**Background**
Zoos, dinosaur parks and shopping centres want a moving tyrannosaur that stands outdoors for a season and draws visitors without an operator. We will build an animatronic T-rex of the 6 m class, 30 a year. We are a maker of park figures, with our own fabrication, machining, moulding, composites, printing, sewing, paint and electronics shops, and the usual suppliers of castings, forgings, drives and controls.

**Goals**
- A lifelike striding animal with skin over every joint. It turns its neck, nods, opens its mouth, works its forearms and swings its tail.
- The snout sweeps at least 0.9 m from side to side and the tail tip at least 2 m. The head nods through at least 25° and the jaw through at least 30°.
- A passing visitor or a remote control starts it, and it roars.
- Every drive can be reached without cutting the skin.
- Factory cost of about €15,000.

**Constraints**
- At most 3 m high, for hall doors, and at most 500 kg.
- Footprint on the ground at most 1.4 x 2.8 m.
- Lifted from the side by a fork lift with forks 120 x 50 mm, set up to 800 mm apart.
- It stands on a concrete slab that takes M16 anchors, behind a barrier that the site provides.
- Supply: one 230 V, 16 A IEC 60309 socket.
- Rain at all times. It plays in wind up to 10 m/s and must stand safely in 20 m/s.
- Ten hours a day for 200 days a year, moving for a fifth of that time.
- The front teeth may close on a hand with no more than 100 N.
- Emergency stop to EN 60204-1. Neither releasing the stop nor the return of the mains may restart the motion.

**Design reasoning**

**A 6 m animal under a 3 m door**

Reared up at 45°, a 6 m animal stands 6 x sin 45° = 4.2 m high. So the back is level, with the head forward and the tail raised behind. That gives 6.28 m of length and 2.61 m of height.

The wind decides how it stands. At 20 m/s the pressure is about 250 Pa, and on some 6 m² of flank that is 1.5 kN at about 1.7 m, or 2.6 kN m. My mass budget is 410 kg. On a base 1.2 m wide it resists with 4.0 kN x 0.6 m = 2.4 kN m, so it would tip. The widest base allowed, 1.4 m, gives 2.8 kN m, which is no real margin. I keep 1200 x 2500 mm and weld on four lugs for M16 anchors.

The base is 120 x 60 x 2 tube, sawn and welded flat. Two fork lanes, 150 x 110 inside and 780 apart, run clear from side to side. The body's weight lies about midway between them.

**Legs that are thin and far apart**

The stride puts the left foot 890 mm ahead of the right. The body's weight acts some 140 mm ahead of even the left foot, so the right foot pulls upward. Each foot is therefore bolted down with four M16.

Bending a 76 mm tube to the leg's line would need heavy tooling. I saw each leg as three straight lengths of 76 x 4 tube with level ends, and weld 12 mm discs between them. A 66 mm hole through each disc leaves the way open for cables.

I allow 300 kg above the legs, 0.4 m ahead of the hips: 1.2 kN m on two tubes of 15.5 cm³ each, or 39 MPa. The hard spot is where the thighs stand on the middle of the hip beam's wide wall. That beam is 8 mm thick, where the base has 2. I estimate 160 MPa there at rest and 185 in a gale, against 235 for S235. With the usual factors on weight and wind that becomes 1.35 x 160 + 1.5 x 25 = 254 MPa, 8% too much for S235, so the beam is of S355, which costs a little more. This must be tested.

Above the beam is a cage of four 40 x 40 x 3 longerons with posts and braces. At each end, two 8 mm decks hold an upright shaft in 35 mm flange bearings, on faces 386 mm apart. Neck and head, about 60 kg at 0.8 m, load each bearing with 470 / 0.39 = 1.2 kN, which is small for that size.

**Five motions from motors that turn one way**

A gearbox directly on each joint has to reverse, and needs end stops and position sensing. Air cylinders need a compressor on site. I use a 24 V worm gearmotor with a crank, a rod and a rocker. The crank runs round and its throw sets the travel, so no end stop takes the motor's torque. The worm holds the pose without a brake, and a home switch is each drive's only position sensor.

The large motor gives 150 W x 0.43 / 0.84 rad/s = 77 N m at 8 rpm. The small one, 80 W at 25 rpm, gives 13 N m.

- **Neck:** at 10 m/s the wind asks about 50 N m, the skin 15 and inertia 12. That uses up all 77 N m of a direct drive. A 70 mm throw on a 200 mm rocker gives at least 200 N m and ±20°.
- **Head:** it weighs 150 N m about its pivot. In mid-nod two springs, each pulling about 380 N at 140 mm, carry a good 100 of that. The motor is left with 50, or about 100 with the head raised, plus 20 for the skin, and has 265. It could lift the head alone, but in mid-nod the springs cut the standing load on worm and rod to a third.
- **Jaw:** weight and skin ask up to 36 N m of the 40 available. This is the tightest axis, although the motor peaks at twice its rating.
- **Forearms:** one cross shaft moves both, with 55 N m for 8 kg of arms.
- **Tail root:** wind, skin and inertia ask about 115 N m of 260.

More motors along the tail would hang 6.5 kg at each joint. Instead, two further tail frames turn on shoulder screws in plastic bushes, and crossed rods bend each frame the same way as the one before it. The root alone moves the tip 2.87 m x sin 15.5° = 0.77 m each way. The followers bring that to about 1.3 m.

The jaw's rod is a 600 N gas spring. It stays at full length until something is bitten. Then 600 N x 0.13 m = 78 N m, less the jaw's own weight, leaves 50 to 60 N at the chin, 0.9 m out. The force rises as the spring is pushed in, and it is higher nearer the hinge.

**A skin that must fold**

A glass-fibre shell is stiff and would show a gap at every joint. Carved sponge under silicone stretches well, but takes days of handwork on every animal, which a cost of €15,000 leaves no room for. At 30 a year moulds pay, so the skin is self-skinning foam poured in its colour and glued to 8 mm rod hoops.

This foam is too stiff to stretch at full thickness. Over the neck, head and tail joints I hollow it to 10 mm, and in the throat to 7, and tuck it into inward pleats that unfold on the stretched side. Each shows as a 4 mm crease. The skin torques above rest on a foam stiffness that I have yet to measure.

Five panels held by hook-and-loop tape open the belly, the chest, the nape and the underside of two tail joints. Teeth, claws and eyes are printed in tinted resin, since they are small and print in batches without a tool.

**Steel by the cheapest cut**

Straight members are sawn and hoops are bent in one plane. Plates are laser-cut with their bearing, motor and pin holes, so the plate sets the geometry and little is machined. Only shafts, spring pins and spacers are turned. The bearing plates have open slots, so a welded frame slides in with its shaft and the bearings follow from outside.

**Power, rain and the stop**

Most of the electrics sit in a folded steel box on the base, with a gasketed clear lid and membranes behind its vents. A fanless 67 A supply feeds the drives, which take 3 x 7.8 + 2 x 4.2 = 32 A at rated torque and 64 A at peak. A resin-cast transformer on a tray in the base feeds the controller separately, so a stop cuts the motors and leaves the logic alive. The stop and start buttons hang on the barrier and work a self-holding contactor, which stays open until start is pressed.

Five motor cables climb inside the left leg, with a keyed plug at each end. The head and jaw cables cross the neck in slack loops above its crank, and ties on the longerons hold the loom off the moving parts.

**Order of work**

Weld the base with the empty control box on it, and paint it. Weld legs, cage and hoops, and bolt them down. Fit the frames, bearings, motors, rods and springs, then the electrics in the box and the loom. Run the bare skeleton for a day, while every joint is open to view. Then glue the foam from the trunk outward, pin the arm tubes to their shaft once the flanks are on, add teeth, eyes and claws, and fit the panels. On site, anchor first and connect the mains last.

**Check against the brief**

- Lifelike, with skin over every joint: missed at the shoulders, where each arm turns in a socket with a 5 mm gap round it; met in form at the other joints, where the folding is to be tested. A cuff of stretch fabric in the skin's colour must bridge each shoulder gap, glued to flank and upper arm. At 13° and a radius of 81 mm the arm slips 18 mm each way in its socket, so the cuff's cut, free width and stretch have to be worked out; its wear and its drag on the arm drive have to be tested. The model that follows still has bare shoulders, and this must change before release.
- Snout sweep: met, 2 x 1.61 m x sin 20° = 1.1 m against 0.9. Tail tip: met, about 2 x 1.3 = 2.6 m against 2.
- Nod: met, 31° against 25°. Jaw: met, 35.5° against 30°.
- Start by visitor or remote, and roar: prepared, by an infrared probe, a radio receiver and a speaker. The hand transmitter and the controller's software aren't in the model yet and must be added.
- Height: met, 2.61 m of 3. Footprint: met, 1.2 x 2.5 m of 1.4 x 2.8.
- Mass: 410 kg by budget; to be weighed.
- Fork lift: met, 120 x 50 forks in 150 x 110 lanes, 780 mm apart of the 800 allowed.
- Supply: met, about 4 A and 7.5 at peak, of 16.
- Rain: to be tested, once a protection class is specified for the gearmotors.
- Playing at 10 m/s: met by calculation at the neck, 77 of 200 N m, and tail, 115 of 260; not shown at the jaw, where a wind from ahead can use up the 4 N m in hand. Its crank's throw must come down from 40 to 35 mm, and its rod be set 5 mm longer so that the mouth still shuts. That gives 40 x 40 / 35 = 46 N m and still 31°, and must then be tested. Standing at 20 m/s: only when anchored and with the S355 beam, at 254 of 355 MPa, and the hip joint is to be tested.
- Bite: 50 to 60 N of the 100 allowed at the front teeth when the spring starts to give; the rise over its stroke has to be worked out, and the bite is to be tested.
- Restart: met by the circuit, as only the start button can close the contactor again. Stop: not shown; the performance level of a single, unmonitored contactor has to be worked out, and the stop is to be tested to the standard.
- Duty: 400 h of motion a year on brushed motors; their brush life is to be had from the maker, and to be tested.
- Access to drives: a panel lies at or near each one; changing a motor through it is to be tried.
- Cost: not costed; parts and hours must be priced before release. Two motor sizes, no encoders or brakes, sawn and laser-cut steel and moulded skin all serve it.

The hip beam's wall would be a weak spot in S235 that I do not accept, hence the S355. Three more points stay open: the jaw's thin torque margin, until the shorter crank is in; spring hooks at an estimated 600 MPa, whose fatigue over 400 x 60 x 8 = 192,000 nods a year has yet to be calculated; and creases that show at the joints, on which the buyer must be asked.

design.py (build123d, millimetres) builds the pieces and their assembly, and ends with product, the parts list, where each made piece names the folder of its shop programs. Its other words: bodies: what moves as one, the first standing still; joins: how the copies of a body hold; joints: a tree, each at 0 in the pose drawn; loops: pins that close a linkage; springs: their two ends; cables: drawn only; order: each copy with the way it comes from, and how far; show: about six seconds of the product at work; yearly: how many are made in a year; spec: the ratings, loads, sizes and flows of such a product; drives: what moves each axis. Part 1 of 4:

FILE: design.py
"""Animatronic Tyrannosaurus rex, 6 m: a welded steel skeleton with five crank drives under a foam skin. It faces -y; its left side is +x."""

import math
from bisect import bisect
from collections import defaultdict, namedtuple
from functools import cache
from itertools import accumulate, pairwise

from build123d import *
from build123d import SkipClean


# ---------------------------------------------------------------- axes; each swing is what a full turn of its crank gives, to half a degree
NECK_Y, NECK_SWING = -1200, (-20, 20)  # upright axis of the neck
PITCH_Y, PITCH_Z, PITCH_SWING = -1600, 2040, 15.5
JAW_Y, JAW_Z, JAW_SHUT, JAW_WIDE = -1880, 1800, -20, 15.5
ARM_X, ARM_Y, ARM_Z, ARM_SWING = 295, -950, 1600, 13
TAIL_Y, TAIL_SWING, FOLLOWER_SWING = 600, (-16, 15.5), (-11.8, 9.9)
TAIL_LINKS, TAIL_HEADINGS = (912, 866), (9.5, 22.5, 27.5)  # pin to pin; each frame's angle to the left

# ---------------------------------------------------------------- stock
BASE_TUBE = {"type": "box", "w": 60, "h": 120, "wall": 2, "r": 4}
HIP_TUBE = BASE_TUBE | {"wall": 8, "r": 12}  # the thigh tubes stand on the middle of its wide wall
FORK_TUBE = {"type": "box", "w": 160, "h": 120, "wall": 5, "r": 6}
CAGE_TUBE = {"type": "box", "w": 40, "h": 40, "wall": 3, "r": 4}
POST_TUBE = {"type": "box", "w": 30, "h": 30, "wall": 2, "r": 3}
LEG_TUBE = {"type": "tube", "d": 76, "wall": 4}
ROOT_TUBE = POST_TUBE | {"wall": 3, "r": 4}
CHORD_TUBE = {"type": "tube", "d": 25, "wall": 3}
LIGHT_TUBE = {"type": "tube", "d": 20, "wall": 3}
LINK_TUBE = {"type": "tube", "d": 18, "wall": 2.5}
ARM_TUBE = {"type": "tube", "d": 28, "wall": 4}
HUB_BAR = {"type": "rect", "w": 35, "h": 35, "r": 1}
HOOP_D, HOOP_IN, HOOP_BEND = 8, 3, 20  # the middle of a hoop lies so far inside the foam's room
HOOP_ROD = {"type": "round", "d": HOOP_D}
SHEET_T, PLATE_T, LUG_T, THICK_T = 2, 6, 8, 12
CLEARANCE = {3: 3.4, 4: 4.5, 5: 5.5, 6: 6.6, 8: 9, 10: 11, 12: 12.5, 14: 15, 16: 18}
WELD_PLAY = 0.4  # a shaft in the cut hole that it is welded into

# ---------------------------------------------------------------- base
BASE_W, BASE_FRONT, BASE_BACK, BASE_H = 1200, -1500, 1000, BASE_TUBE["h"]
RAIL_X = (BASE_W - BASE_TUBE["w"]) / 2
CROSS_Y = (-550, 300)
FORK_Y, FORK_CAP = (-760, 20), (50, 230)  # two lanes for a fork lift, clear from side to side
SEAT_W, SEAT_L, BEARER_PITCH = 300, 200, 260
FOOT_PLATE, FOOT_BOLTS, FOOT_WASHER = 170, 116, (17, 30, 3)
ANCHOR_LUG, ANCHOR_IN = 72, 36  # lugs for M16 ground anchors, which it needs in a gale
LOOM_HOLE, LOOM_LAY, MOTOR_CABLE = 40, 7.5, 8
LEAD_RUN, NECK_LEAD_RUN, NECK_LOOP = 60, 32, 125  # from a gearmotor's plug to its cable's first corner; the drop of the slack loops at the neck
LEG_WAY = LEG_TUBE["d"] - 2 * LEG_TUBE["wall"] - 2  # through the plates of a leg, so that they leave no ledge for the loom
TRANSFORMER_X, TRANSFORMER_Y, TRANSFORMER_D, TRANSFORMER_H = -320, -1060, 180, 80
TRAY_W, TRAY_H, TRAY_Z = 200, 25, 14  # a shelf on the right rail, ahead of the front lane

# ---------------------------------------------------------------- legs and trunk cage
CAGE_X, CAGE_LOW, CAGE_HIGH, CAGE_FRONT, CAGE_BACK = 130, 1810, 2140, -950, 350  # middles of the four longerons
CAGE_HALF = CAGE_TUBE["w"] / 2
CAGE_SIDE, CAGE_UNDER, CAGE_TOP = CAGE_X + CAGE_HALF, CAGE_LOW - CAGE_HALF, CAGE_HIGH + CAGE_HALF
POST_Y = (-700, -300, 100)
HIP_X, HIP_Y, HIP_BEAM = 245, 50, 590
HIP_Z = CAGE_UNDER - BASE_TUBE["w"]
SOLE_Z = {1: BASE_H + THICK_T, -1: BASE_H + CAGE_TUBE["h"] + THICK_T}  # the right heel stands on risers
LEG_NODES = {1: [(440, -210, SOLE_Z[1] + THICK_T), (440, -90, 775), (440, -130, 1250), (HIP_X, HIP_Y, HIP_Z)],  # foot, ankle, knee, hip
             -1: [(-295, 680, SOLE_Z[-1] + THICK_T), (-295, 780, 790), (-295, 230, 1300), (-HIP_X, HIP_Y, HIP_Z)]}
JOINT_DISC, KNEE_DISC = 200, 130  # between the leg tubes; the one at the ankle also carries the foam
BODY_HOOP_Y = {"Chest hoop": -800, "Rib hoop": -490, "Loin hoop": -150, "Hip hoop": 190, "Rump hoop": 335}
LONG_STAY, SHORT_STAY = 440, 125
STRAP_W, STRAP_T, STRAP_HEAD = 4.8, 1.3, (8, 5.6, 7.9)  # cable ties round the longerons keep the loom off the cranks
TOP_STRAP_Y, FRONT_STRAP_Y, LOW_STRAP_Y = (-80, -350, -570), -830, -420

# ---------------------------------------------------------------- bearings, gearmotors and crank drives
Unit = namedtuple("Unit", "bore long wide bolts bolt flange high seat ring ring_d gap")
UCFL204 = Unit(20, 113, 60, 90, 10, 12, 25.5, 47, 31, 28.2, 2.3)
UCFL206 = Unit(30, 148, 80, 117, 14, 13, 31, 62, 38.1, 40, 2.1)
UCFL207 = Unit(35, 161, 90, 130, 14, 15, 34, 72, 42.9, 46.1, 1.5)
END_PLAY = 1  # takes up the scatter of the welded plates; the grub screws of the bearings then lock the shaft
CENTRE_HOLE, SHOULDER, JOURNAL_PLAY = 2.5, 5, 0.01  # a shaft's body is so much thicker than its h7 journals
Gearbox = namedtuple("Gearbox", "side worm thick motor_d motor_l bolts bolt pilot collar shaft key key_up screw hub")
LARGE = Gearbox(120, 50, 85, 80, 170, 70, 8, 50, 22, 25, 8, 3, 8, 20)  # size 050 worm box with a spur stage before it
SMALL = Gearbox(80, 30, 58, 56, 115, 46, 6, 32, 25, 14, 5, 2, 5, 12)  # size 030 worm box
PILOT_H, LEAD_IN, LEAD_OUT = 3, 20, 12  # the spigot on a gearbox; its socket, from the motor's end and side
KEY_PLAY, END_THREAD, CRANK_WASHERS = 0.3, 22, {8: (8.4, 30, 1.5), 5: (5.3, 20, 1.2)}
SPACER, SPACER_D, LOCK_WASHER, JAM_NUT = 14, 22, (13, 19.5, 2), 6
GAS_BODY, GAS_ROD, GAS_STROKE = 22, 10, 80
BALL_D, BALL_W, ROD_END, ROD_THREAD, ROD_IN, ROD_D = 22.2, 16, 50, 22, 18, 12  # M12 rod ends, DIN ISO 12240-4 K
STAND_OFF = SPACER + BALL_W / 2  # from a crank or rocker to the middle of its rod
# Seen along the joint's axis and from it: the rocker's pin, the crank's centre, its throw, the rod's length.
Drive = namedtuple("Drive", "pin centre throw rod box")
YAW_ROCKER, YAW_ROCKER_ANGLE, YAW_CRANK = 200, 35, (0, 350)


def polar(radius, angle):
    return radius * math.cos(math.radians(angle)), radius * math.sin(math.radians(angle))


NECK_DRIVE = Drive(polar(YAW_ROCKER, YAW_ROCKER_ANGLE), YAW_CRANK, 70, 287, LARGE)
PITCH_DRIVE = Drive((0, -200), (220, -200), 55, 220, LARGE)
JAW_DRIVE = Drive((130, 0), (110, 310), 40, 315, SMALL)
ARM_DRIVE = Drive((0, 120), (-260, 120), 28, 260, SMALL)
TAIL_DRIVE = Drive(polar(YAW_ROCKER, YAW_ROCKER_ANGLE - TAIL_HEADINGS[0]), YAW_CRANK, 55, 320, LARGE)

# ---------------------------------------------------------------- moving frames
DECK_NOSE, DECK_HALF, DECK_NECK, UPPER_DECK, LOWER_DECK = 62, 85, 195, 350, 440  # the plates that carry the upright shafts, from the axis
ROCKER_Z, UPPER_LUG_Z, LUG_REACH, NECK_TONGUE = 1816, 2092, 90, 120  # lugs on the upright shafts
BULKHEAD_LOW, BULKHEAD_HIGH, BULKHEAD_HOLES, NECK_GROMMET_D = 1800, 2130, ((-64, 2050), (-90, 2100)), 22
CHEEK_X, WEB_X, SKULL_X, LEVER_X, HANGER_X, ARM_ROCKER_X = 110, -21, 65, 34, 135, 104  # inner faces of the upright plates
NECK_HOOP_Y = -1385
SPRING_X, SPRING_REAR, SPRING_FRONT = 41, (275, 155), (-110, 135)  # the pins, from the pitch axis
SPRING_D, SPRING_WIRE, SPRING_PIN, SPRING_GROOVE, SPRING_SEAT, SPRING_PINS = 44, 6, 20, 16, 7.5, (104, 154)
RAIL_Y, RAIL_Z, RAIL_RUN, RAIL_TAPER, RAIL_BEND = -1830, 1995, 310, 5, 40
SKULL_TIE, SKULL_HOOP_Y = (-320, 185), {"Brow hoop": -1975, "Snout hoop": -2330}
JAW_SLOPE, JAW_LEVER, JAW_TUBE_FROM, JAW_REACH, JAW_FLOOR = 33, 190, 80, 800, 8
HUB_W, HUB_L, HUB_PIN_D, HUB_PIN_AT = HUB_BAR["w"], 40, 6, 10
ARM_ROD_D, ELBOW_DROP, ELBOW_BEND, WRIST = ARM_TUBE["d"], 235, 90, 300
HINGE_Z = ((2103, 2237), (2107, 2224))  # tops of the two fork lugs at each tail joint
HINGE_REACH, HINGE_TONGUE, HINGE_PIN, HINGE_PIN_L, HINGE_THREAD, BUSH_D, BUSH_L, BUSH_FLANGE = 45, 30, 12, 15, 10, 14, 6, 1
LINK_ANCHORS, LINK_LEVERS = ((49, -44), (-46, 10)), (90, 47)  # crossed rods make each tail frame follow the one before
TAIL_POSTS = (((1812, 2295), (1965, 2285)), ((2000, 2265), (2070, 2262)), ((2100, 2245),))  # bottom and top of each frame's posts
TAIL_CHORDS = (((1930, 1990), (2270, 2260)), ((2020, 2090), (2245, 2245)))  # height of each chord at its front and rear
TIP_SPINE = (2170, 1050, 2448)  # height at its post; distance and height of its end
TAIL_HOOPS = {"First tail hoop": (0, 560, -1), "Second tail hoop": (0, 790, -1), "Third tail hoop": (1, 300, 1),
              "Fourth tail hoop": (1, 700, -1), "Fifth tail hoop": (2, 330, 1)}  # frame, distance along it, side of the stays

# ---------------------------------------------------------------- control box
BOX_W, BOX_L, BOX_H, BOX_BEND = 450, 580, 170, 2
BOX_AT = Pos((BASE_W - BOX_W) / 2, BASE_FRONT + BOX_L / 2, BASE_H)
RIM_W, LID_T, LID_HOLE, GASKET_T = 20, 5, 7, 3  # a clear lid keeps rain and fingers off the mains gear
LID_STOP, LID_WASHER = (5.3, 10, 2), (5.3, 16, 2)  # the stops let the gasket be squeezed by a third
RECTIFIER_AT, RECTIFIER_BOLTS = (85, 95), 95
VENT_AT, VENT_PITCH, VENT_D = (-105, 100), 28, 10
MEMBRANE_D, MEMBRANE_T = 20, 0.3  # behind each vent, against the rain
SOUNDER_AT, SOUNDER_BOLTS = (-165, 58), (170, 60)
PORT_Y, PORT_Z, PORT_D, PORT_L = {"Radio receiver": -110, "Power lamp": -33, "Infrared probe": 70, "Lead gland": 160, "Mains gland": 250}, 128, 16, 20
PRIMARY_AT, FEED_AT = (10, 70), (-60, 70)
SOCKET_U, SOCKET_Z, SOCKET_D, SOCKET_L = range(170, -11, -45), 75, 21, 18  # a keyed socket for each motor cable, in the rear wall
COUPLING_D, COUPLING_L, SOCKET_NOSE, CABLE_PLUG_D, CABLE_PLUG_L = 24, 8, 14, 29.5, 46  # size 21 circular connectors
DRIVE_SUPPLY, DRIVE_SUPPLY_AT, DRIVE_SUPPLY_BOLTS = (140, 290, 41), (-132, 115), (120, 270)  # the box's floor is its heat sink
STATION, STATION_AT, STATION_BUTTONS, STATION_GLAND = (68, 106, 53), (1050, -1450), (22, -28), 25  # stop and start
BOARD_L, BOARD_W, BOARD_T, BOARD_AT, BOARD_UP = 200, 120, 1.6, (60, 110), 12
BOARD_R, BOARD_HOLE, BOARD_HOLES = 3, 3.2, [(x, y) for x in (-94, 0, 94) for y in (-54, 54)]
CHANNEL_X, TERMINAL_Y, SUPPLY_AT, DRIVE_STUDS = (-76, -48, -20, 20, 48, 76), 52, (-90, 16), {1: (2, 4), -1: (2, 34)}  # terminals on the board
INPUT_X, STOP_X = {"Infrared probe": 30, "Radio receiver": 52, "Power lamp": 76}, -70
PLUG_AT, PLUG_D = (720, -800), 52
EARTH_AT, PANEL_THREAD, DIN_SHOULDER = (60, -40), 10, 50
DIN_AT, DIN_L, DIN_BOLTS, BREAKER_X, CONTACTOR_X = (-70, -110), 160, 140, 25, -25  # EN 60715 top-hat rail

# ---------------------------------------------------------------- sizes of the sculpture
# Rows along the figure: y, half width, underside, widest line, top, fullness above and below (2 is an ellipse).
BODY_ROWS = [
    (-1900, 283, 1590, 1980, 2490, 1.8, 2.1), (-1780, 280, 1605, 1960, 2486, 1.8, 2.1), (-1640, 278, 1617, 1930, 2474, 1.7, 2.1), (-1500, 268, 1638, 1920, 2418, 1.7, 2.1),
    (-1380, 260, 1620, 1920, 2345, 1.9, 2.1), (-1230, 268, 1560, 1915, 2312, 2.1, 2.1), (-1100, 298, 1510, 1900, 2355, 2, 2.3),
    (-950, 345, 1475, 1890, 2438, 1.85, 2.5), (-800, 395, 1458, 1900, 2520, 1.8, 2.4), (-560, 452, 1440, 1930, 2590, 1.85, 2.2),
    (-300, 462, 1400, 1950, 2598, 2.1, 2.2), (0, 415, 1350, 1980, 2595, 2.2, 2), (200, 385, 1325, 2020, 2585, 2.2, 1.9),
    (400, 348, 1420, 2060, 2558, 2.2, 2), (650, 295, 1640, 2100, 2510, 2.2, 2.2), (900, 245, 1770, 2115, 2455, 2.2, 2.3),
    (1150, 212, 1830, 2120, 2410, 2.2, 2.3), (1550, 180, 1872, 2112, 2352, 2.2, 2.3), (2000, 155, 1918, 2120, 2322, 2.2, 2.3),
    (2400, 128, 2010, 2182, 2353, 2.2, 2.2), (2800, 88, 2182, 2292, 2402, 2.1, 2.1), (3170, 55, 2368, 2435, 2502, 2, 2),
    (3400, 31, 2505, 2542, 2578, 2, 2), (3455, 19, 2548, 2568, 2588, 2, 2), (3472, 6, 2569, 2575, 2581, 2, 2)]
SPINE_SWAY = [(-1780, 0), (500, 0), (980, 45), (1550, 160), (2000, 345), (2400, 525), (2800, 738), (3472, 1096)]  # y, x: the tail sweeps to the left
SKULL_ROWS = [
    (-2808, 18, 1830, 1860, 1905, 2, 2), (-2797, 48, 1814, 1860, 1955, 2.1, 2.8), (-2768, 74, 1809, 1860, 2008, 2.2, 3.4),
    (-2700, 98, 1802, 1858, 2095, 2.3, 4), (-2620, 110, 1795, 1852, 2158, 2.5, 4), (-2530, 119, 1789, 1845, 2210, 2.9, 4),
    (-2430, 129, 1799, 1855, 2246, 3.4, 4), (-2330, 142, 1832, 1885, 2274, 3.7, 4), (-2210, 168, 1895, 1940, 2314, 3.6, 4),
    (-2150, 192, 1903, 1948, 2336, 3.4, 4), (-2080, 228, 1882, 1938, 2364, 3, 4), (-2000, 258, 1928, 1972, 2398, 2.6, 4),
    (-1920, 274, 1972, 2005, 2438, 2.35, 4), (-1800, 281, 1986, 2008, 2484, 2.1, 4), (-1690, 250, 1988, 2010, 2478, 1.9, 4)]
JAW_ROWS = [
    (-2738, 18, 1362, 1378, 1391, 2, 2), (-2725, 50, 1333, 1372, 1398, 3, 2.1), (-2690, 80, 1302, 1368, 1400, 4, 2.2),
    (-2640, 98, 1282, 1372, 1410, 4, 2.2), (-2560, 110, 1290, 1402, 1442, 4, 2.3), (-2460, 120, 1340, 1460, 1502, 4, 2.4),
    (-2370, 129, 1390, 1525, 1574, 4, 2.5), (-2300, 138, 1430, 1600, 1660, 4, 2.6), (-2240, 148, 1462, 1670, 1730, 4, 2.6),
    (-2180, 164, 1488, 1720, 1770, 4, 2.5), (-2110, 192, 1513, 1752, 1797, 4, 2.3), (-2050, 228, 1536, 1780, 1822, 4, 2.1),
    (-1985, 260, 1560, 1835, 1875, 4, 2), (-1915, 277, 1583, 1892, 1928, 4, 2), (-1850, 283, 1598, 1935, 1964, 4, 2),
    (-1790, 282, 1605, 1958, 1982, 4, 2.05), (-1690, 255, 1625, 1962, 1984, 4, 2.05)]
# Rows up a leg: z, front and back in y, then inner side, longest line and outer side from the middle plane, fullness outside and inside.
LEFT_LEG_ROWS = [
    (132, -460, -70, 305, 450, 605, 2.8, 2.8), (200, -480, -62, 290, 448, 618, 2.6, 2.6), (345, -400, -78, 305, 440, 585, 2.3, 2.3),
    (500, -300, -35, 315, 440, 562, 2.3, 2.3), (632, -250, 45, 310, 440, 570, 2.2, 2.2), (775, -240, 72, 288, 440, 588, 2.2, 2.2),
    (940, -258, 38, 310, 440, 578, 2.1, 2.1), (1125, -300, 95, 268, 440, 628, 2.2, 2.1), (1296, -345, 125, 258, 430, 664, 2.3, 2.1),
    (1424, -378, 85, 255, 385, 645, 2.5, 2.1), (1572, -385, 190, 215, 330, 640, 2.6, 2), (1815, -430, 370, 170, 300, 622, 2.4, 2),
    (2100, -450, 440, 130, 280, 565, 2.3, 2), (2380, -370, 400, 90, 220, 440, 2.2, 2), (2490, -260, 330, 70, 170, 372, 2.2, 2),
    (2535, -150, 240, 60, 130, 280, 2.1, 2), (2550, 0, 130, 70, 100, 140, 2, 2)]
RIGHT_LEG_ROWS = [
    (172, 500, 815, 160, 295, 440, 2.8, 2.8), (250, 480, 815, 150, 295, 455, 2.6, 2.6), (350, 510, 805, 165, 295, 435, 2.3, 2.3),
    (465, 570, 815, 178, 295, 420, 2.2, 2.2), (600, 605, 850, 170, 295, 410, 2.2, 2.2), (740, 600, 915, 150, 295, 440, 2.2, 2.2),
    (870, 520, 935, 135, 295, 445, 2.1, 2.1), (1000, 285, 770, 150, 295, 465, 2.1, 2.1), (1150, 50, 690, 115, 295, 495, 2.2, 2.1),
    (1300, -105, 590, 100, 295, 510, 2.3, 2.1), (1424, -170, 490, 125, 290, 545, 2.4, 2.1), (1572, -260, 440, 150, 285, 590, 2.5, 2),
    (1815, -360, 440, 160, 280, 610, 2.4, 2), *LEFT_LEG_ROWS[-5:]]

# Relief: height (a hollow is negative), half width, and its line as (y, z) on both sides, or as (x, y, z).
SKULL_RELIEF = [
    (36, 58, [(125, -2270, 2225), (150, -2170, 2258), (180, -2070, 2272)]),  # brow
    (72, 28, [(112, -2272, 2258)]),  # horn
    (26, 32, [(112, -2272, 2258), (128, -2190, 2285)]),
    (22, 38, [(-2050, 2295), (-1935, 2325), (-1855, 2270), (-1845, 2110)]),  # back edge of the skull
    (-36, 58, [(-2125, 2172)]),  # eye socket
    (9, 13, [(-2160, 2180), (-2135, 2212), (-2095, 2215), (-2062, 2180), (-2090, 2140), (-2135, 2140), (-2160, 2180)]),  # eyelids
    (-20, 62, [(-2590, 2030), (-2470, 2060), (-2300, 2085)]),  # hollow before the eye
    (11, 20, [(-2655, 1985), (-2640, 2075), (-2545, 2135), (-2410, 2165), (-2310, 2185)]),  # its rim
    (-18, 58, [(-1960, 2200), (-1940, 2120)]),  # temple
    (14, 45, [(-2200, 1990), (-2080, 1975), (-1990, 2020)]),  # cheek bone
    (-17, 15, [(62, -2752, 1962), (62, -2732, 1990)]),  # nostril
    (7, 32, [(62, -2752, 1962), (62, -2732, 1990)])]
JAW_RELIEF = [
    (16, 48, [(-2330, 1520), (-2170, 1640), (-2030, 1760), (-1900, 1875)]),  # jaw bone
    (-17, 24, [(-2200, 1520), (-2080, 1615), (-1990, 1715), (-1900, 1815), (-1820, 1880)])]  # crease under it
THROAT_RELIEF = [
    (15, 22, [(-1850, 1810), (-1766, 1880), (-1680, 1908), (-1570, 1868), (-1430, 1825), (-1280, 1805)]),  # folds
    (-11, 20, [(-1790, 1800), (-1690, 1850), (-1570, 1815), (-1400, 1765)]),
    (13, 22, [(-1800, 1745), (-1690, 1790), (-1560, 1760), (-1430, 1715)]),
    (-13, 20, [(-1950, 1650), (-1800, 1690), (-1620, 1705)]),
    (12, 24, [(-1880, 1625), (-1700, 1655), (-1540, 1675)]),
    (-10, 22, [(-1750, 1985), (-1620, 1965), (-1450, 1900), (-1300, 1850)]),
    (-12, 26, [(-1400, 1720), (-1280, 1640), (-1130, 1560)])]
TRUNK_RELIEF = [
    (26, 110, [(-940, 1700), (-920, 1900), (-830, 2100)]),  # shoulder
    (34, 85, [(-945, 1640), (-945, 1690)]),
    (-15, 24, [(-1110, 1980), (-1075, 1750), (-1040, 1600)]),  # groove before it
    (-10, 50, [(-790, 1580), (-760, 1800), (-720, 1980)]),  # and behind it
    (6, 45, [(-640, 2250), (-600, 1950), (-620, 1700)]),  # ribs
    (6, 45, [(-510, 2280), (-470, 1950), (-490, 1700)]),
    (14, 60, [(750, 2050), (1500, 2040), (2100, 2070), (2600, 2200)])]  # tail muscle
LEFT_LEG_RELIEF = [
    (22, 95, [(500, -360, 1430)]),  # knee
    (-16, 40, [(620, 30, 1400), (645, -150, 1380)]),  # crease over the calf
    (-16, 60, [(520, 130, 2200), (610, 70, 1850), (630, 0, 1560)]),  # furrow of the thigh
    (14, 55, [(580, -70, 770)]), (14, 55, [(295, -110, 770)])]  # ankle bones
RIGHT_LEG_RELIEF = [
    (22, 95, [(-350, -130, 1370)]),
    (-16, 60, [(-520, 130, 2200), (-600, 130, 1850), (-570, 200, 1560)]),
    (14, 55, [(-440, 760, 790)]), (14, 55, [(-145, 760, 790)])]
# Wrinkles round a form: from, to, pitch, depth, and how closely they keep to its high side.
BODY_WRINKLES = [(-1760, -1020, 84, 3.5, 0), (480, 1150, 130, 4, 0)]
SNOUT_WRINKLES = [(-2800, -2360, 48, 3, 12)]
LEG_WRINKLES = [(540, 930, 74, 4, 0)]
SCALE_RISE = 0.15  # height of a scale, as a share of its radius

# Rows along a toe, arm or finger: y, z, half width, half height.
LONG_TOE = [(470, 385, 36, 34), (360, 228, 64, 64), (228, 90, 78, 78), (98, 18, 86, 84), (0, 0, 70, 68)]
SHORT_TOE = [(345, 355, 34, 34), (255, 212, 57, 58), (155, 88, 68, 68), (60, 15, 77, 76), (0, 0, 66, 64)]
OUTER_TOE = [(400, 345, 30, 30), (320, 190, 52, 54), (205, 72, 70, 70), (90, 14, 82, 80), (0, 0, 70, 68)]
DEW_TOE = [(95, 190, 25, 25), (42, 110, 38, 38), (10, 40, 36, 36), (0, 0, 31, 31)]
TOES = {1: [("Short toe", 225, -480, 195, -27), ("Long toe", 468, -660, 205, 3), ("Outer toe", 690, -555, 202, 28), ("Dew toe", 278, -102, 410, -85)],
        -1: [("Short toe", -160, 385, 205, 10), ("Short toe", -408, 365, 262, -19), ("Short toe", -575, 432, 212, -36), ("Dew toe", -122, 710, 410, 80)]}  # tip and heading
TOE_POCKET = 50  # each toe is open underneath
SCUTE_PITCH, SCUTE_DEPTH = 39, 5  # plates across the top of each toe
ARM_ROWS = [(-WRIST - 10, -ELBOW_DROP, 43, 47), (-170, -236, 53, 60), (-62, -226, 58, 62), (0, -168, 64, 68), (6, -85, 76, 78), (0, 0, 81, 81)]  # from the shoulder
SHOULDER_SOCKET = 86
HAND_ROWS = [(45, 0, 30, 38), (-20, -2, 40, 52), (-70, -8, 35, 62)]  # from the wrist
FINGERS = [[(-40, 12, 20, 20), (-85, 46, 25, 25), (-125, 55, 24, 24)], [(-45, -20, 22, 22), (-115, -52, 28, 28), (-165, -90, 25, 25)]]
HAND_TURN = 40  # the hands turn inward
TOE_CLAW = [(0, 0, 39), (-38, -4, 32), (-70, -23, 19), (-88, -56, 4)]  # y, z, radius
FINGER_CLAW = [(0, 0, 17), (-36, -3, 15), (-68, -15, 9), (-92, -36, 2)]
TEETH = {"Long tooth": (50, 9.5), "Middle tooth": (37, 8.5), "Short tooth": (24, 7)}  # height and radius
UPPER_TEETH, LOWER_TEETH = "MLMLLLSSLLMSSMLLMMLS", "LMSLLLMSSMLLMSMLLMLLMM"  # from the front, by their first letters
TOOTH_CURVE, TOOTH_TAPER = 0.2, [(0, 1), (0.35, 0.9), (0.7, 0.6), (1, 0.17)]  # as shares of height and radius
TOOTH_ROOT_D, TOOTH_ROOT_L, TOOTH_END = 8, 16, -2275
EYE_AT, EYE_WAY, EYE_D, EYE_RISE, EYE_BACK, PUPIL_D = (172, -2118, 2175), (4, -3, 0), 50, 14, 10, 18

# Rooms in the foam. Rows: place along it, half width, floor, widest line, roof.
TRUNK_ROOM = [(-1400, 206, 1668, 1935, 2260), (-1250, 220, 1620, 1925, 2272), (-1100, 240, 1562, 1900, 2292), (-950, 280, 1522, 1890, 2365),
              (-800, 340, 1502, 1900, 2448), (-490, 414, 1478, 1935, 2540), (-150, 402, 1425, 1965, 2555), (190, 348, 1395, 2010, 2542),
              (335, 322, 1455, 2045, 2526), (650, 258, 1690, 2100, 2470), (960, 202, 1826, 2115, 2408)]
NAPE_ROOM = [(-2100, 230, 1650, 1980, 2425), (-1600, 220, 1664, 1960, 2385), TRUNK_ROOM[0]]
TAIL_ROOMS = ([(100, 186, 1828, 2115, 2405), (912, 125, 1915, 2110, 2295)], [(210, 125, 1915, 2110, 2295), (866, 82, 2048, 2175, 2292)],
              [(150, 82, 2048, 2175, 2292), (330, 62, 2150, 2243, 2322), (800, 14, 2362, 2377, 2392), (1060, 9, 2441, 2451, 2461)])
HEAD_ROOM = [(-2752, 46, 30, 16, 1975), (-2700, 66, 42, 22, 2030), (-2620, 78, 56, 32, 2095), (-2450, 94, 72, 48, 2175), (-2330, 110, 88, 60, 2212),
             (-2200, 138, 116, 70, 2255), (-2110, 176, 150, 80, 2290), (-1975, 230, 200, 92, 2345), (-1850, 244, 222, 95, 2385), (-1650, 244, 222, 95, 2400)]  # y, half widths at the lips, rail and roof, roof
LIP_T, LINING_T, LINING_DISH, TONGUE_RISE, GULLET_Y = 32, 14, 22, 26, -1990
LEG_WALL = [(130, 36), (600, 42), (780, 58), (950, 36), (2600, 36)]  # z, wall
# The sleeves that bend are glued to their neighbours on rounded scarfs about the joints
NECK_SCARF_Z, NECK_SCARF, NAPE_SCARF, JAW_SCARF, TAIL_SCARFS = 1925, (305, 440), (480, 305), 300, (330, 200, 145)
GLUE_LINE, FOAM_GRIP = 0.04, 0.97  # a round seat in the foam is so much of what it grips
# Over each joint the wall is hollowed to a thin skin and tucked into pleats, which unfold on the stretched side while the other side wrinkles.
Slack = namedtuple("Slack", "rows relief wrinkles wall start end pleats depth seam", defaults=[None])  # from, to and each pleat in y; a pleat's depth at the sides, below and above; z of the seam
BODY = (BODY_ROWS, THROAT_RELIEF + TRUNK_RELIEF, BODY_WRINKLES)
SLACK_WALL, THROAT_WALL, THROAT_RIM, CREASE = 10, 7, 15, 4
NECK_SLACK = Slack(*BODY, SLACK_WALL, -1365, -1160, (-1320, -1230), (50, 28, 28), 1915)
NAPE_SLACK = Slack(BODY_ROWS, [hollow for hollow in THROAT_RELIEF if hollow[0] < 0], BODY_WRINKLES, SLACK_WALL, -1710, -1430, (-1650, -1570, -1490), (34, 45, 58), 1895)
THROAT_SLACK = Slack(JAW_ROWS, JAW_RELIEF + THROAT_RELIEF, (), THROAT_WALL, -2190, -1700, (-1965, -1905), (48, 55, 20))
RUMP_SLACK = Slack(*BODY, SLACK_WALL, 480, 725, (615, 680), (55, 28, 28))
TAIL_SLACKS = (Slack(*BODY, SLACK_WALL, 1425, 1525, (1475,), (40, 20, 20), 2045), Slack(*BODY, SLACK_WALL, 2205, 2305, (2255,), (34, 20, 20), 2110))
PANEL_RIM = 12  # the lower half of each sleeve's slack is a piece of its own, with so much of the thick wall at each end
BELLY_WAY, DRAIN_D, DRAIN_Y = ((-255, 285), (-230, 230)), 16, 200  # the way in for the thigh tubes, in x and y, which the belly frame closes
HATCHES = [((-85, 205), (-135, 175)), ((-150, 150), (-790, -500))]  # between the thighs, under the tail drive; under the neck and arm drives
WEB_IN, WEB_T, CURTAIN_T = 13, 7, 5
WEB_FOLDS, WEB_FOLD_DEPTH, WEB_FOLD_END = 4, 11, -1870  # they run along the mouth to its corner, and flatten as it gapes
WEB_OUTLINE = [(-2135, 1776), (-2060, 1808), (-1985, 1868), (-1910, 1926), (-1850, 1954), (-1833, 1959), (-1833, 1993), (-1920, 1987), (-2000, 1947), (-2080, 1904),
               (-2135, 1915), (-2118, 1878), (-2113, 1845), (-2118, 1812)]  # y, z

# ---------------------------------------------------------------- sculpting


def blend(rows, s):
    """The row at s, on curves that pass through the given rows and never overshoot them."""
    k = min(max(bisect([r[0] for r in rows], s) - 1, 0), len(rows) - 2)

    def rate(i):
        a, b = rows[(i := min(max(i, 0), len(rows) - 2))], rows[i + 1]
        return [(v - u) / (b[0] - a[0]) for u, v in zip(a, b)]

    def slope(i):
        return [2 * p * q / (p + q) if p * q > 0 else 0 for p, q in zip(rate(i - 1), rate(i))]

    h = rows[k + 1][0] - rows[k][0]
    t = (s - rows[k][0]) / h
    return [(1 + 2 * t) * (1 - t) ** 2 * a + t * (1 - t) ** 2 * h * p + t * t * (3 - 2 * t) * b + t * t * (t - 1) * h * q
            for a, b, p, q in zip(rows[k], rows[k + 1], slope(k), slope(k + 1))]


def spread(points, count, pace=None):
    """count + 1 points at even steps along a line of points."""
    run = [0, *accumulate(math.dist(a, b) * (pace[k] if pace else 1) for k, (a, b) in enumerate(pairwise(points)))]
    spots = [(min(bisect(run, s := run[-1] * k / count), len(run) - 1) - 1, s) for k in range(count + 1)]
    return [[u + (v - u) * (s - run[i]) / (run[i + 1] - run[i]) for u, v in zip(points[i], points[i + 1])] for i, s in spots]


def oval(middle, half, low, mid, high, above, below, count):
    """count points round a section, from the middle of its low side."""
    side, pace = [], []
    for k in range(121):
        s, c = math.sin(k * math.pi / 120), -math.cos(k * math.pi / 120)
        n, h = (above, high - mid) if c > 0 else (below, mid - low)
        r = (abs(s) ** n + abs(c) ** n) ** (-1 / n)
        side.append((half * r * s, mid + h * r * c))
        pace.append(min(max(4 * h / (high - low) - 0.3, 4 * r * s - 2.2, 0.35), 1))  # few points on the flat inside a mouth
    side = spread(side, count // 2, pace)
    return [(middle + a, b) for a, b in side] + [(middle - a, b) for a, b in side[-2:0:-1]]


def stations(ring, start, end):
    """Places of the sections ring(s), so close that the scales on them are about as long as wide."""
    places = [start + (end - start) * k / 60 for k in range(61)]
    rings = [ring(s) for s in places]
    steps = [sum(map(math.dist, a, b)) / len(a) / max(2 * sum(map(math.dist, a, a[1:])) / len(a), 10) for a, b in pairwise(rings)]
    return [s for s, in spread([(s,) for s in places], round(sum(steps)), steps)]


def off_line(p, line):
    """The distance from p to a line of points."""
    best = math.dist(p, line[0])
    for a, b in pairwise(line):
        t = min(max(sum((w - u) * (v - u) for u, v, w in zip(a, b, p)) / math.dist(a, b) ** 2, 0), 1)
        best = min(best, math.dist(p, [u + (v - u) * t for u, v in zip(a, b)]))
    return best


def carved(ring, s, seen, relief, wrinkles, wall=0):
    """The section at s with its relief and wrinkles, or the room behind its wall. seen(a, b) is the place of one of its points on the figure."""
    places, lift = [seen(a, b) for a, b in ring], [-wall] * len(ring)
    for height, width, line in relief:
        box = [(min(v) - 3 * width, max(v) + 3 * width) for v in zip(*line)]
        for k, p in enumerate(places):
            if all(lo < v < hi for v, (lo, hi) in zip(p[-len(box):], box)):
                lift[k] += height * math.exp(-(off_line(p[-len(box):], line) / width) ** 2)
    for start, end, pitch, depth, crown in wrinkles:
        if start < s < end:
            for k in range(len(ring)):
                turn, phase = math.tau * k / len(ring), math.tau * s / pitch
                fade = math.sin(math.pi / 2 * min((s - start) / pitch, (end - s) / pitch, 1)) ** 2 * math.sin(turn / 2) ** crown
                lift[k] += depth * fade * math.sin(phase + 1.2 * math.cos(3 * turn) * math.sin(phase / 4) + 2 * math.cos(2 * turn))
    ways = [(q[1] - p[1], p[0] - q[0]) for p, q in zip(ring[-1:] + ring[:-1], ring[1:] + ring[:1])]
    return [(a + h * u / math.hypot(u, v), b + h * v / math.hypot(u, v)) for (a, b), h, (u, v) in zip(ring, lift, ways)]


def cross_ring(rows, y, count, relief=(), wrinkles=(), wall=0):
    """Points round the figure at y."""
    ring = oval(blend(SPINE_SWAY, max(y, 0))[1], *blend(rows, y)[1:], count)
    return [(x, y, z) for x, z in carved(ring, y, lambda x, z: (abs(x), y, z), relief, wrinkles, wall)]


def leg_ring(side, z, count, wall=0):
    """Points round the left (1) or right (-1) leg at z, or round the room behind its wall."""
    rows, relief = (LEFT_LEG_ROWS, LEFT_LEG_RELIEF) if side > 0 else (RIGHT_LEG_ROWS, RIGHT_LEG_RELIEF)
    _, front, back, inner, mid, outer, *full = blend(rows, max(z, rows[0][0]))
    lean = math.hypot(1, (blend(rows, z + 40)[1] - front) / 40)
    ring = oval((front + back) / 2, (back - front) / 2 - wall * lean, inner + wall, mid, outer - wall, *full, count)
    return [(side * x, y, z) for y, x in carved(ring, z, lambda y, x: (side * x, y, z), *(((), ()) if wall else (relief, LEG_WRINKLES)))]


def limb_frames(rows, step, nose, depth):
    """Middle, way ahead, half width and half height at even steps along a bent line, and at the angles of its rounded nose."""
    run = [0, *accumulate(math.dist(a[:2], b[:2]) for a, b in pairwise(rows))]
    sizes, line = [(s, *r[2:]) for s, r in zip(run, rows)], Edge.make_spline([Vector(0, *r[:2]) for r in rows])
    count, frames = round(run[-1] / step), []
    for t, a in [(k / count, 0) for k in range(count + 1)] + [(1, math.radians(a)) for a in nose]:
        _, wide, high = blend(sizes, t * run[-1])
        frames.append((line @ t + (line % t) * depth * high * math.sin(a), line % t, wide * math.cos(a), high * math.cos(a)))
    return frames


def limb_rings(rows, step, count, scutes=0, nose=(20, 38, 55), depth=0.6, less=0):
    rings = []
    for i, (middle, way, wide, high) in enumerate(limb_frames(rows, step, nose, depth)):
        up, plate = way.cross(Vector(1, 0, 0)), scutes * (-0.5, 0.2, 0.5)[i % 3] * (high > 40)
        turns = [math.tau * k / count for k in range(count)]
        rings.append([tuple(middle + (Vector((wide - less) * math.sin(a), 0, 0) - up * (high - less) * math.cos(a)) * (1 + plate / high * math.sin(a / 2) ** 4)) for a in turns])
    return rings


def limb_tip(rows):
    """The flat at a limb's nose, where its claw is glued."""
    middle, way, *_ = limb_frames(rows, 50, (55,), 0.6)[-1]
    return Location(Plane(middle, x_dir=(1, 0, 0), z_dir=way.cross(Vector(1, 0, 0))))


def skinned(rings, rise=0):
    """A solid through rings of points, of which each gives every other one, turn about. Where they come in sixes, it is paved with six-sided scales, each lofted to its crown."""
    count, last = len(rings[0]), len(rings) - 1
    crowns = {(i, j) for i in range(1, last) for j in range(3 * (i % 2), count, 6) if count % 6 == 0}
    faces = [Face(Wire.make_polygon(rings[i][i % 2::2])) for i in (0, last)]
    for i, ring in enumerate(rings):
        middle = Vector(*map(sum, zip(*ring))) / count
        for j in range(i % 2, count, 2):
            if (i, j) in crowns:
                rim = [Vector(rings[i + a][(j + b) % count]) for a, b in ((-1, -1), (-1, 1), (0, 2), (1, 1), (1, -1), (0, -2))]
                spans, crown = [rim[k] - rim[k + 3] for k in range(3)], Vector(ring[j])
                out = spans[0].cross(spans[1] + spans[2]) / (2 * math.sqrt(3) * max(span.length for span in spans))  # as long as the scale's smaller radius
                crown += out * math.copysign(rise * (1 + 0.2 * math.sin(7 * i * i + j * j)), out.dot(crown - middle))
                faces.append(Shell.make_loft([Wire.make_polygon(rim), Vertex(*crown)], ruled=True))
            for near in (i - 1, i + 1):
                corners = [(near, (j + 1) % count), (i, (j + 2) % count), (i, j)]
                if 0 <= near <= last and crowns.isdisjoint(corners):
                    faces.append(Face(Wire.make_polygon([rings[a][b] for a, b in corners])))
    return Solid(Shell(faces))


def sculpted(rows, start, end, count, relief, wrinkles=()):
    """The scaled skin of rows from start to end in y, with count / 6 scales round it."""
    return skinned([cross_ring(rows, y, count, relief, wrinkles) for y in stations(lambda y: cross_ring(rows, y, count), start, end)], SCALE_RISE)


def egg_arcs(half, low, mid, high):
    """The radii of the eight 45 degree arcs that make an egg-shaped hoop, from its bottom."""
    c = math.sqrt(0.5)
    (r0, r1), (r3, r2) = [((half * c - h * (1 - c)) / (2 * c - 1), (h * c - half * (1 - c)) / (2 * c - 1)) for h in (mid - low, high - mid)]
    return [r0, r1, r2, r3, r3, r2, r1, r0]


def egg(half, low, mid, high, each=9):
    """Points (x, z) round that shape."""
    points = [(0, low)]
    for k, r in enumerate(egg_arcs(half, low, mid, high)):
        (x, z), a = points[-1], k * math.pi / 4
        points += [(x + r * (math.sin(b) - math.sin(a)), z - r * (math.cos(b) - math.cos(a))) for b in (a + j * math.pi / 4 / each for j in range(1, each + 1))]
    return points[:-1]


def between(rows, s):
    """The sizes at s, on straight lines from row to row."""
    k = min(max(bisect([r[0] for r in rows], s) - 1, 0), len(rows) - 2)
    return [u + (v - u) * (s - rows[k][0]) / (rows[k + 1][0] - rows[k][0]) for u, v in zip(rows[k][1:], rows[k + 1][1:])]


def block(x, y, z):
    return Solid.make_box(x[1] - x[0], y[1] - y[0], z[1] - z[0], Plane((x[0], y[0], z[0])))


def parted(form, *tools, inside=None):
    """The pieces that are left of a form inside one solid and outside the others, the largest first."""
    tools += (block(WIDE, WIDE, WIDE) - inside,) if inside else ()
    with SkipClean():
        pieces = form.cut(*tools).solids()
    return sorted(pieces, key=lambda piece: -piece.bounding_box(optimal=False).diagonal)


def trimmed(form, *tools, inside=None):
    return parted(form, *tools, inside=inside)[0]


def from_left(pieces):
    return sorted(pieces, key=lambda piece: -piece.bounding_box(optimal=False).center().X)


# ---------------------------------------------------------------- skin
WIDE = (-4000, 4000)
NECK_AT, TAIL_AT = Pos(0, NECK_Y), Pos(0, TAIL_Y) * Rot(0, 0, 180)  # on the upright axes, with y toward the cage
TAIL_FRAMES = [Pos(0, TAIL_Y) * Rot(0, 0, -TAIL_HEADINGS[0])]  # on each tail axis, with y along the frame
for reach, (before, after) in zip(TAIL_LINKS, pairwise(TAIL_HEADINGS)):
    TAIL_FRAMES.append(TAIL_FRAMES[-1] * Pos(0, reach) * Rot(0, 0, before - after))


def spheroid(at, radius, half):
    angles = [math.radians(a) for a in range(-81, 82, 9)]
    return skinned([[tuple(at.from_local_coords((*polar(radius * math.cos(a), 5 * k + 1), half * math.sin(a)))) for k in range(72)] for a in angles])


@cache
def neck_scarf():
    return spheroid(Plane((0, NECK_Y, NECK_SCARF_Z)), *NECK_SCARF)


@cache
def nape_scarf():
    return spheroid(Plane((0, PITCH_Y, PITCH_Z), z_dir=(1, 0, 0)), *NAPE_SCARF)


def jaw_scarf(less=0):
    return Solid.make_cylinder(JAW_SCARF - less, 800, Plane((-400, JAW_Y, JAW_Z), x_dir=(0, 1, 0), z_dir=(1, 0, 0)))


def before_joint(k):
    """All that lies ahead of the scarf at a tail joint."""
    with BuildPart() as zone:
        with BuildSketch():
            Circle(TAIL_SCARFS[k])
            Rectangle(2400, 2400, align=(Align.CENTER, Align.MAX))
        extrude(amount=3000)
    return (TAIL_FRAMES[k] if k else Pos(0, TAIL_Y)) * zone.part.solid()


def body_skin(start, end, count):
    return sculpted(BODY_ROWS, start, end, count, THROAT_RELIEF + TRUNK_RELIEF, BODY_WRINKLES)


def body_room(rows):
    return skinned([[(x + blend(SPINE_SWAY, max(y, 0))[1], y, z) for x, z in egg(*size)] for y, *size in rows])


@cache
def trunk_room():
    return body_room(TRUNK_ROOM)


@cache
def tail_room():
    places = [(frame, rows, y) for frame, rows in zip(TAIL_FRAMES, TAIL_ROOMS) for y in sorted({*range(rows[0][0], rows[-1][0], 90), *(r[0] for r in rows)})]
    return skinned([[tuple((frame * Pos(x, y, z)).position) for x, z in egg(*between(rows, y), 6)] for frame, rows, y in places])


def pleat_ring(slack, y, count, more=0):
    """Points round the bottom of a pleat, or so much further in."""
    (_, half, low, mid, high, *full), (side, below, above) = blend(slack.rows, y), (depth + more for depth in slack.depth)
    return [(x, y, z) for x, z in oval(blend(SPINE_SWAY, max(y, 0))[1], half - side, low + below, min(mid, high - 2 * above), high - above, *full, count)]


def slack_room(slack):
    """The room behind the thin skin and its pleats."""
    count, step = (144, 20) if slack.start < 0 else (84, 30)  # finer under the folds of neck and throat
    half, rings = CREASE / 2 + slack.wall, []
    edges = [slack.start, *(y + s * (half + 1) for y in slack.pleats for s in (-1, 1)), slack.end]
    for a, b in zip(edges[::2], edges[1::2]):
        rings += [cross_ring(slack.rows, y, count, slack.relief, slack.wrinkles, slack.wall) for y, in spread([(a,), (b,)], round((b - a) / step))]
    rings += [pleat_ring(slack, y + s * half, count, slack.wall) for y in slack.pleats for s in (-1, 1)]
    return skinned(sorted(rings, key=lambda ring: ring[0][1]))


def creases(slack):
    """The gap inside each pleat, which shows as a crease in the skin."""
    return [trimmed(block(WIDE, (y - CREASE / 2, y + CREASE / 2), WIDE), Solid.extrude(Face(Wire.make_polygon(pleat_ring(slack, y - CREASE, 48))), (0, 2 * CREASE, 0)))
            for y in slack.pleats]


def slackened(room, slack):
    """What is cut from a sleeve: its room before and behind the slack, the room in it, and the creases."""
    return [*parted(room, block(WIDE, (slack.start + 1, slack.end - 1), WIDE)), slack_room(slack), *creases(slack)]


def hatches(more):
    return [block(*((a - more, b + more) for a, b in (*hatch, (1100 + 10 * k, HIP_Z - 10 * k)))) for k, hatch in enumerate((BELLY_WAY, *HATCHES))]


def limb_ways(side):
    """The socket of the shoulder, and the room for the arm shaft, its bearing and the thigh tube."""
    with BuildPart() as ways:
        with Locations((side * ARM_X, ARM_Y, ARM_Z)):
            add(turned([(0, -200), (SHOULDER_SOCKET, -200), *(polar(SHOULDER_SOCKET, a) for a in range(0, 90, 15)), (8, SHOULDER_SOCKET), (0, SHOULDER_SOCKET)]))
            Cylinder(UCFL204.bore / 2 + 5, 400, rotation=(0, 90, 0))
        with BuildSketch(Plane.YZ), Locations((ARM_Y, ARM_Z + 40)):
            RectangleRounded(136, 148, 30)
        extrude(amount=side * (HANGER_X + PLATE_T + UCFL204.ring + 6))
    knee, hip = map(Vector, LEG_NODES[side][2:])
    return ways.part, Solid.make_cylinder(LEG_TUBE["d"] / 2 + 2, (hip - knee).length, Plane(knee, z_dir=hip - knee))


@cache
def trunk():
    """The two flanks, the belly frame, and the belly and chest panels."""
    seams = block((-GLUE_LINE / 2, GLUE_LINE / 2), (-2000, 2000), (1000, 3000))
    for outer, inner in zip(hatches(GLUE_LINE), hatches(0)):
        seams = seams + outer - inner
    drains = [Solid.make_cylinder(DRAIN_D / 2, 400, Plane((x, DRAIN_Y, 1200))) for x in (-30, 30)]
    pieces = parted(body_skin(NECK_Y, TAIL_Y + TAIL_SCARFS[0] + 10, 204), *slackened(trunk_room(), RUMP_SLACK), neck_scarf(), *seams.solids(), *drains,
                    *limb_ways(1), *limb_ways(-1), inside=before_joint(0))
    return *from_left(pieces[:2]), *sorted(pieces[2:5], key=lambda piece: -piece.bounding_box(optimal=False).max.Y)


def make_left_flank():
    return trunk()[0]


def make_right_flank():
    return trunk()[1]


def make_belly_frame():
    return trunk()[2]


def make_belly_panel():
    return trunk()[3]


def make_chest_panel():
    return trunk()[4]


def window_under(slack, more=0):
    """From the widest line down, where the rain runs off its seams."""
    return block((-1000, 1000), (slack.start - PANEL_RIM - more, slack.end + PANEL_RIM + more), (0, slack.seam + more))


def window_seam(slack):
    return window_under(slack, GLUE_LINE) - window_under(slack)


@cache
def neck_skin():
    """The sleeve and its gusset."""
    return parted(body_skin(TRUNK_ROOM[0][0], NECK_Y + 190, 228), *slackened(trunk_room(), NECK_SLACK), window_seam(NECK_SLACK),
                  trimmed(block(WIDE, (NECK_Y + 1, 0), WIDE), neck_scarf()))


def make_neck_sleeve():
    return neck_skin()[0]


def make_neck_gusset():
    return neck_skin()[1]


@cache
def nape_skin():
    """The sleeve and its panel."""
    return parted(body_skin(BODY_ROWS[0][0], TRUNK_ROOM[0][0], 228), *slackened(body_room(NAPE_ROOM), NAPE_SLACK), window_seam(NAPE_SLACK),
                  trimmed(block(WIDE, (-3000, PITCH_Y), WIDE), nape_scarf()))


def make_nape_sleeve():
    return nape_skin()[0]


def make_nape_panel():
    return nape_skin()[1]


def tooth_row(rows, pattern, way, inset):
    """Name and place of each tooth of the upper (way -1) or lower (1) jaw."""
    front = rows[0][0] + 20
    line = [(0, front - 3), *((blend(rows, y)[1] - inset, y) for y in range(front, TOOTH_END, 5))]
    gum = []
    for x, y in line:
        _, half, low, mid, high, above, below = blend(rows, y)
        n, edge = (above, high) if way > 0 else (below, low)
        gum.append((x, y, mid + (edge - mid) * (1 - (x / half) ** n) ** (1 / n) - 3 * way))
    names, in_plan = {name[0]: name for name in TEETH}, [math.dist(a[:2], b[:2]) / math.dist(a, b) for a, b in pairwise(gum)]
    return [(names[letter], Pos(side * x, y, z) * (Rot(6, 0, 0) if way > 0 else Rot(6, 180, 0)))
            for letter, (x, y, z) in zip(pattern, spread(gum, 2 * len(pattern), in_plan)[1::2]) for side in (1, -1)]


UPPER_ROW, LOWER_ROW = tooth_row(SKULL_ROWS, UPPER_TEETH, -1, 15), tooth_row(JAW_ROWS, LOWER_TEETH, 1, 30)
EYES = [Location(Plane((side * EYE_AT[0], *EYE_AT[1:]), z_dir=(side * EYE_WAY[0], *EYE_WAY[1:]))) for side in (1, -1)]


def tooth_sockets(row):
    return [at * Box(TOOTH_ROOT_D - 1, TOOTH_ROOT_D - 1, 2 * TOOTH_ROOT_L) for _, at in row]  # they grip the round roots


@cache
def head_room():
    """Open underneath, where the palate closes it."""
    rings = []
    for y, lips, rail, roof, top in HEAD_ROOM:
        knee = blend(SKULL_ROWS, y)[3]
        side = [(lips, 1700), (lips, knee), (rail, max(min(RAIL_Z + 20, top - 40), knee + 30)), (roof, top)]
        rings.append([(s * x, y, z) for s in (1, -1) for x, z in side[::s] for _ in range(2)])
    return skinned(rings)


def make_head():
    sockets = [at * Solid.make_cylinder(EYE_D / 2, 4 * EYE_BACK, Plane.XY.offset(-EYE_BACK)) for at in EYES]
    return trimmed(sculpted(SKULL_ROWS, SKULL_ROWS[0][0], SKULL_ROWS[-1][0], 168, SKULL_RELIEF, SNOUT_WRINKLES), head_room(), nape_scarf(), *sockets, *tooth_sockets(UPPER_ROW))


@cache
def jaw_skin():
    return sculpted(JAW_ROWS, JAW_ROWS[0][0], JAW_ROWS[-1][0], 108, JAW_RELIEF + THROAT_RELIEF)


def trough_half(y):
    return blend(JAW_ROWS, y)[1] - LIP_T - 10 * (y < TOOTH_END + 50)


def jaw_trough(throat):
    """The room in the jaw, whose floor the jaw bow is bedded in, or the deeper one in the throat; both are open above."""
    rings = []
    for y in range(-2230, -1600, 60) if throat else range(-2680, -1990, 40):
        _, _, low, mid, *_ = blend(JAW_ROWS, y)
        floor = low + 36 if throat else JAW_Z + (y - JAW_Y) * math.tan(math.radians(JAW_SLOPE)) - JAW_FLOOR
        half, floor = trough_half(y), max(floor, low + 36)
        side = [(min(half - 2, 66), floor), (half - max(half - 66, 0) * 0.45 - 1, (floor + mid) / 2), (half, mid), (half, 2100)]
        rings.append([(s * x, y, z) for s in (1, -1) for x, z in side[::s] for _ in range(2)])
    return skinned(rings)


def make_lower_jaw():
    return trimmed(jaw_skin(), jaw_scarf(), jaw_trough(False), *tooth_sockets(LOWER_ROW))


@cache
def throat_skin():
    """Slack all over, but for the rim that is glued to the lower jaw; it is open between the lips."""
    pleated = block(WIDE, (THROAT_SLACK.pleats[0] - 30, 0), (0, JAW_Z))
    rooms = trimmed(slack_room(THROAT_SLACK), inside=jaw_scarf(THROAT_RIM)), trimmed(jaw_trough(True), pleated)
    return parted(jaw_skin(), *rooms, *creases(THROAT_SLACK), gusset_zone(GLUE_LINE) - gusset_zone(0), nape_scarf(), inside=jaw_scarf())


def gusset_zone(more):
    """The left side of the throat inside its rim, moulded apart because the lips overhang."""
    return trimmed(jaw_scarf(PANEL_RIM - more), block((WIDE[0], 1 - more), WIDE, WIDE))


def make_throat():
    return throat_skin()[0]


def make_throat_gusset():
    return throat_skin()[1]


def lining_rows(upper):
    """y, half width and height of the edge of the mouth's lining, which is pressed 1 into the lips."""
    if upper:
        return [(y, between(HEAD_ROOM, y)[0] + 1, blend(SKULL_ROWS, y)[2] + 6) for y in range(HEAD_ROOM[0][0] + 2, GULLET_Y + 1, 20)]
    return [(y, trough_half(y) + 1, blend(JAW_ROWS, y)[4] - 3 - LINING_T) for y in range(-2680, GULLET_Y + 1, 15)]


def lining_lines(upper):
    """Lines across the ridged vault of the palate, or across the floor of the mouth with the tongue lying in it."""
    def height(i, u):
        return (LINING_DISH + 4 * (i % 2)) * (1 - u ** 4) if upper else TONGUE_RISE * max(1 - (u / 0.65) ** 2, 0) ** 0.6 - LINING_DISH * (1 - u ** 4)

    return [[(half * k / 7, y, edge + min(i / 6, 1) * height(i, k / 7)) for k in range(-7, 8)] for i, (y, half, edge) in enumerate(lining_rows(upper))]


@cache
def lining(upper):
    return skinned([[p for p in low + [(x, y, z + LINING_T) for x, y, z in low[::-1]] for _ in range(2)] for low in lining_lines(upper)])


def make_palate():
    return lining(True)


def make_tongue():
    return trimmed(lining(False), jaw_scarf())


def make_tongue_root():
    return trimmed(lining(False), inside=jaw_scarf())

def web_lines():
    """Lines up the outside of the left cheek web, from lip to lip and past both."""
    lines, count = [], 8 * WEB_FOLDS
    for y in range(-2160, -1790, 20):
        (low,), (high,), x = between(WEB_OUTLINE[:6], y), between(WEB_OUTLINE[10:5:-1], y), blend(JAW_ROWS, y)[1] - WEB_IN
        depth = min(WEB_FOLD_DEPTH, (high - low) / WEB_FOLDS / 3) * (y < WEB_FOLD_END)
        folds = [(x - depth * math.sin(math.pi * k / 8) ** 2, y, low + (high - low) * (0.1 + 0.8 * k / count)) for k in range(count + 1)]
        lines.append([(x, y, JAW_Z - 100), *folds, (x, y, PITCH_Z)])
    return lines


@cache
def make_left_cheek_web():
    sheet = skinned([[p for p in line + [(x - WEB_T, y, z) for x, y, z in line[::-1]] for _ in range(2)] for line in web_lines()])
    return trimmed(sheet, inside=Solid.extrude(Face(Wire.make_polygon([(0, y, z) for y, z in WEB_OUTLINE])), (400, 0, 0)))


def make_right_cheek_web():
    return make_left_cheek_web().mirror(Plane.YZ)


def make_gullet_curtain():
    (_, half, low), (_, _, high) = lining_rows(False)[-1], lining_rows(True)[-1]
    return plate(CURTAIN_T, mirrored([(half, low - LINING_DISH, 10), (half, high + LINING_DISH + LINING_T + 4, 10)]))


@cache
def tail_skin(k):
    """A sleeve, and the panel under the hinge at its far end."""
    start, end, count = ((TAIL_Y + 60, 1760, 132), (1480, 2490, 102), (2280, BODY_ROWS[-1][0], 60))[k]
    rooms = [*slackened(tail_room(), TAIL_SLACKS[k]), window_seam(TAIL_SLACKS[k])] if k < 2 else [tail_room()]
    return parted(body_skin(start, end, count), *rooms, before_joint(k), inside=before_joint(k + 1) if k < 2 else None)


def make_tail_root_sleeve():
    return tail_skin(0)[0]


def make_tail_root_panel():
    return tail_skin(0)[1]


def make_tail_middle_sleeve():
    return tail_skin(1)[0]


def make_tail_middle_panel():
    return tail_skin(1)[1]


def make_tail_tip_sleeve():
    return tail_skin(2)[0]


@cache
def hip_seat():
    """The trunk without its scales, which the thighs are glued to."""
    return skinned([cross_ring(BODY_ROWS, y, 78) for y in range(-560, 641, 100)])


@cache
def leg_room(side):
    return skinned([leg_ring(side, z, 48, between(LEG_WALL, z)[0]) for z in range(SOLE_Z[side] - 10, 2420, 65)])


TOE_ROWS = {"Long toe": LONG_TOE, "Short toe": SHORT_TOE, "Outer toe": OUTER_TOE, "Dew toe": DEW_TOE}


def toe_places(side):
    return [(name, Pos(x, y, z) * Rot(0, 0, heading)) for name, x, y, z, heading in TOES[side]]


def toe_seats(side):
    return [at * skinned(limb_rings(TOE_ROWS[name], 45, 30, less=2)) for name, at in toe_places(side)]


def leg_seam(side):
    """It runs down the front and back of a leg: distance from the middle plane, and z."""
    rows = LEFT_LEG_ROWS if side > 0 else RIGHT_LEG_ROWS
    return [(rows[0][4] + 0.5, 0), *((r[4] + 0.5, r[0]) for r in rows[1:]), (rows[-1][4], 2700)]
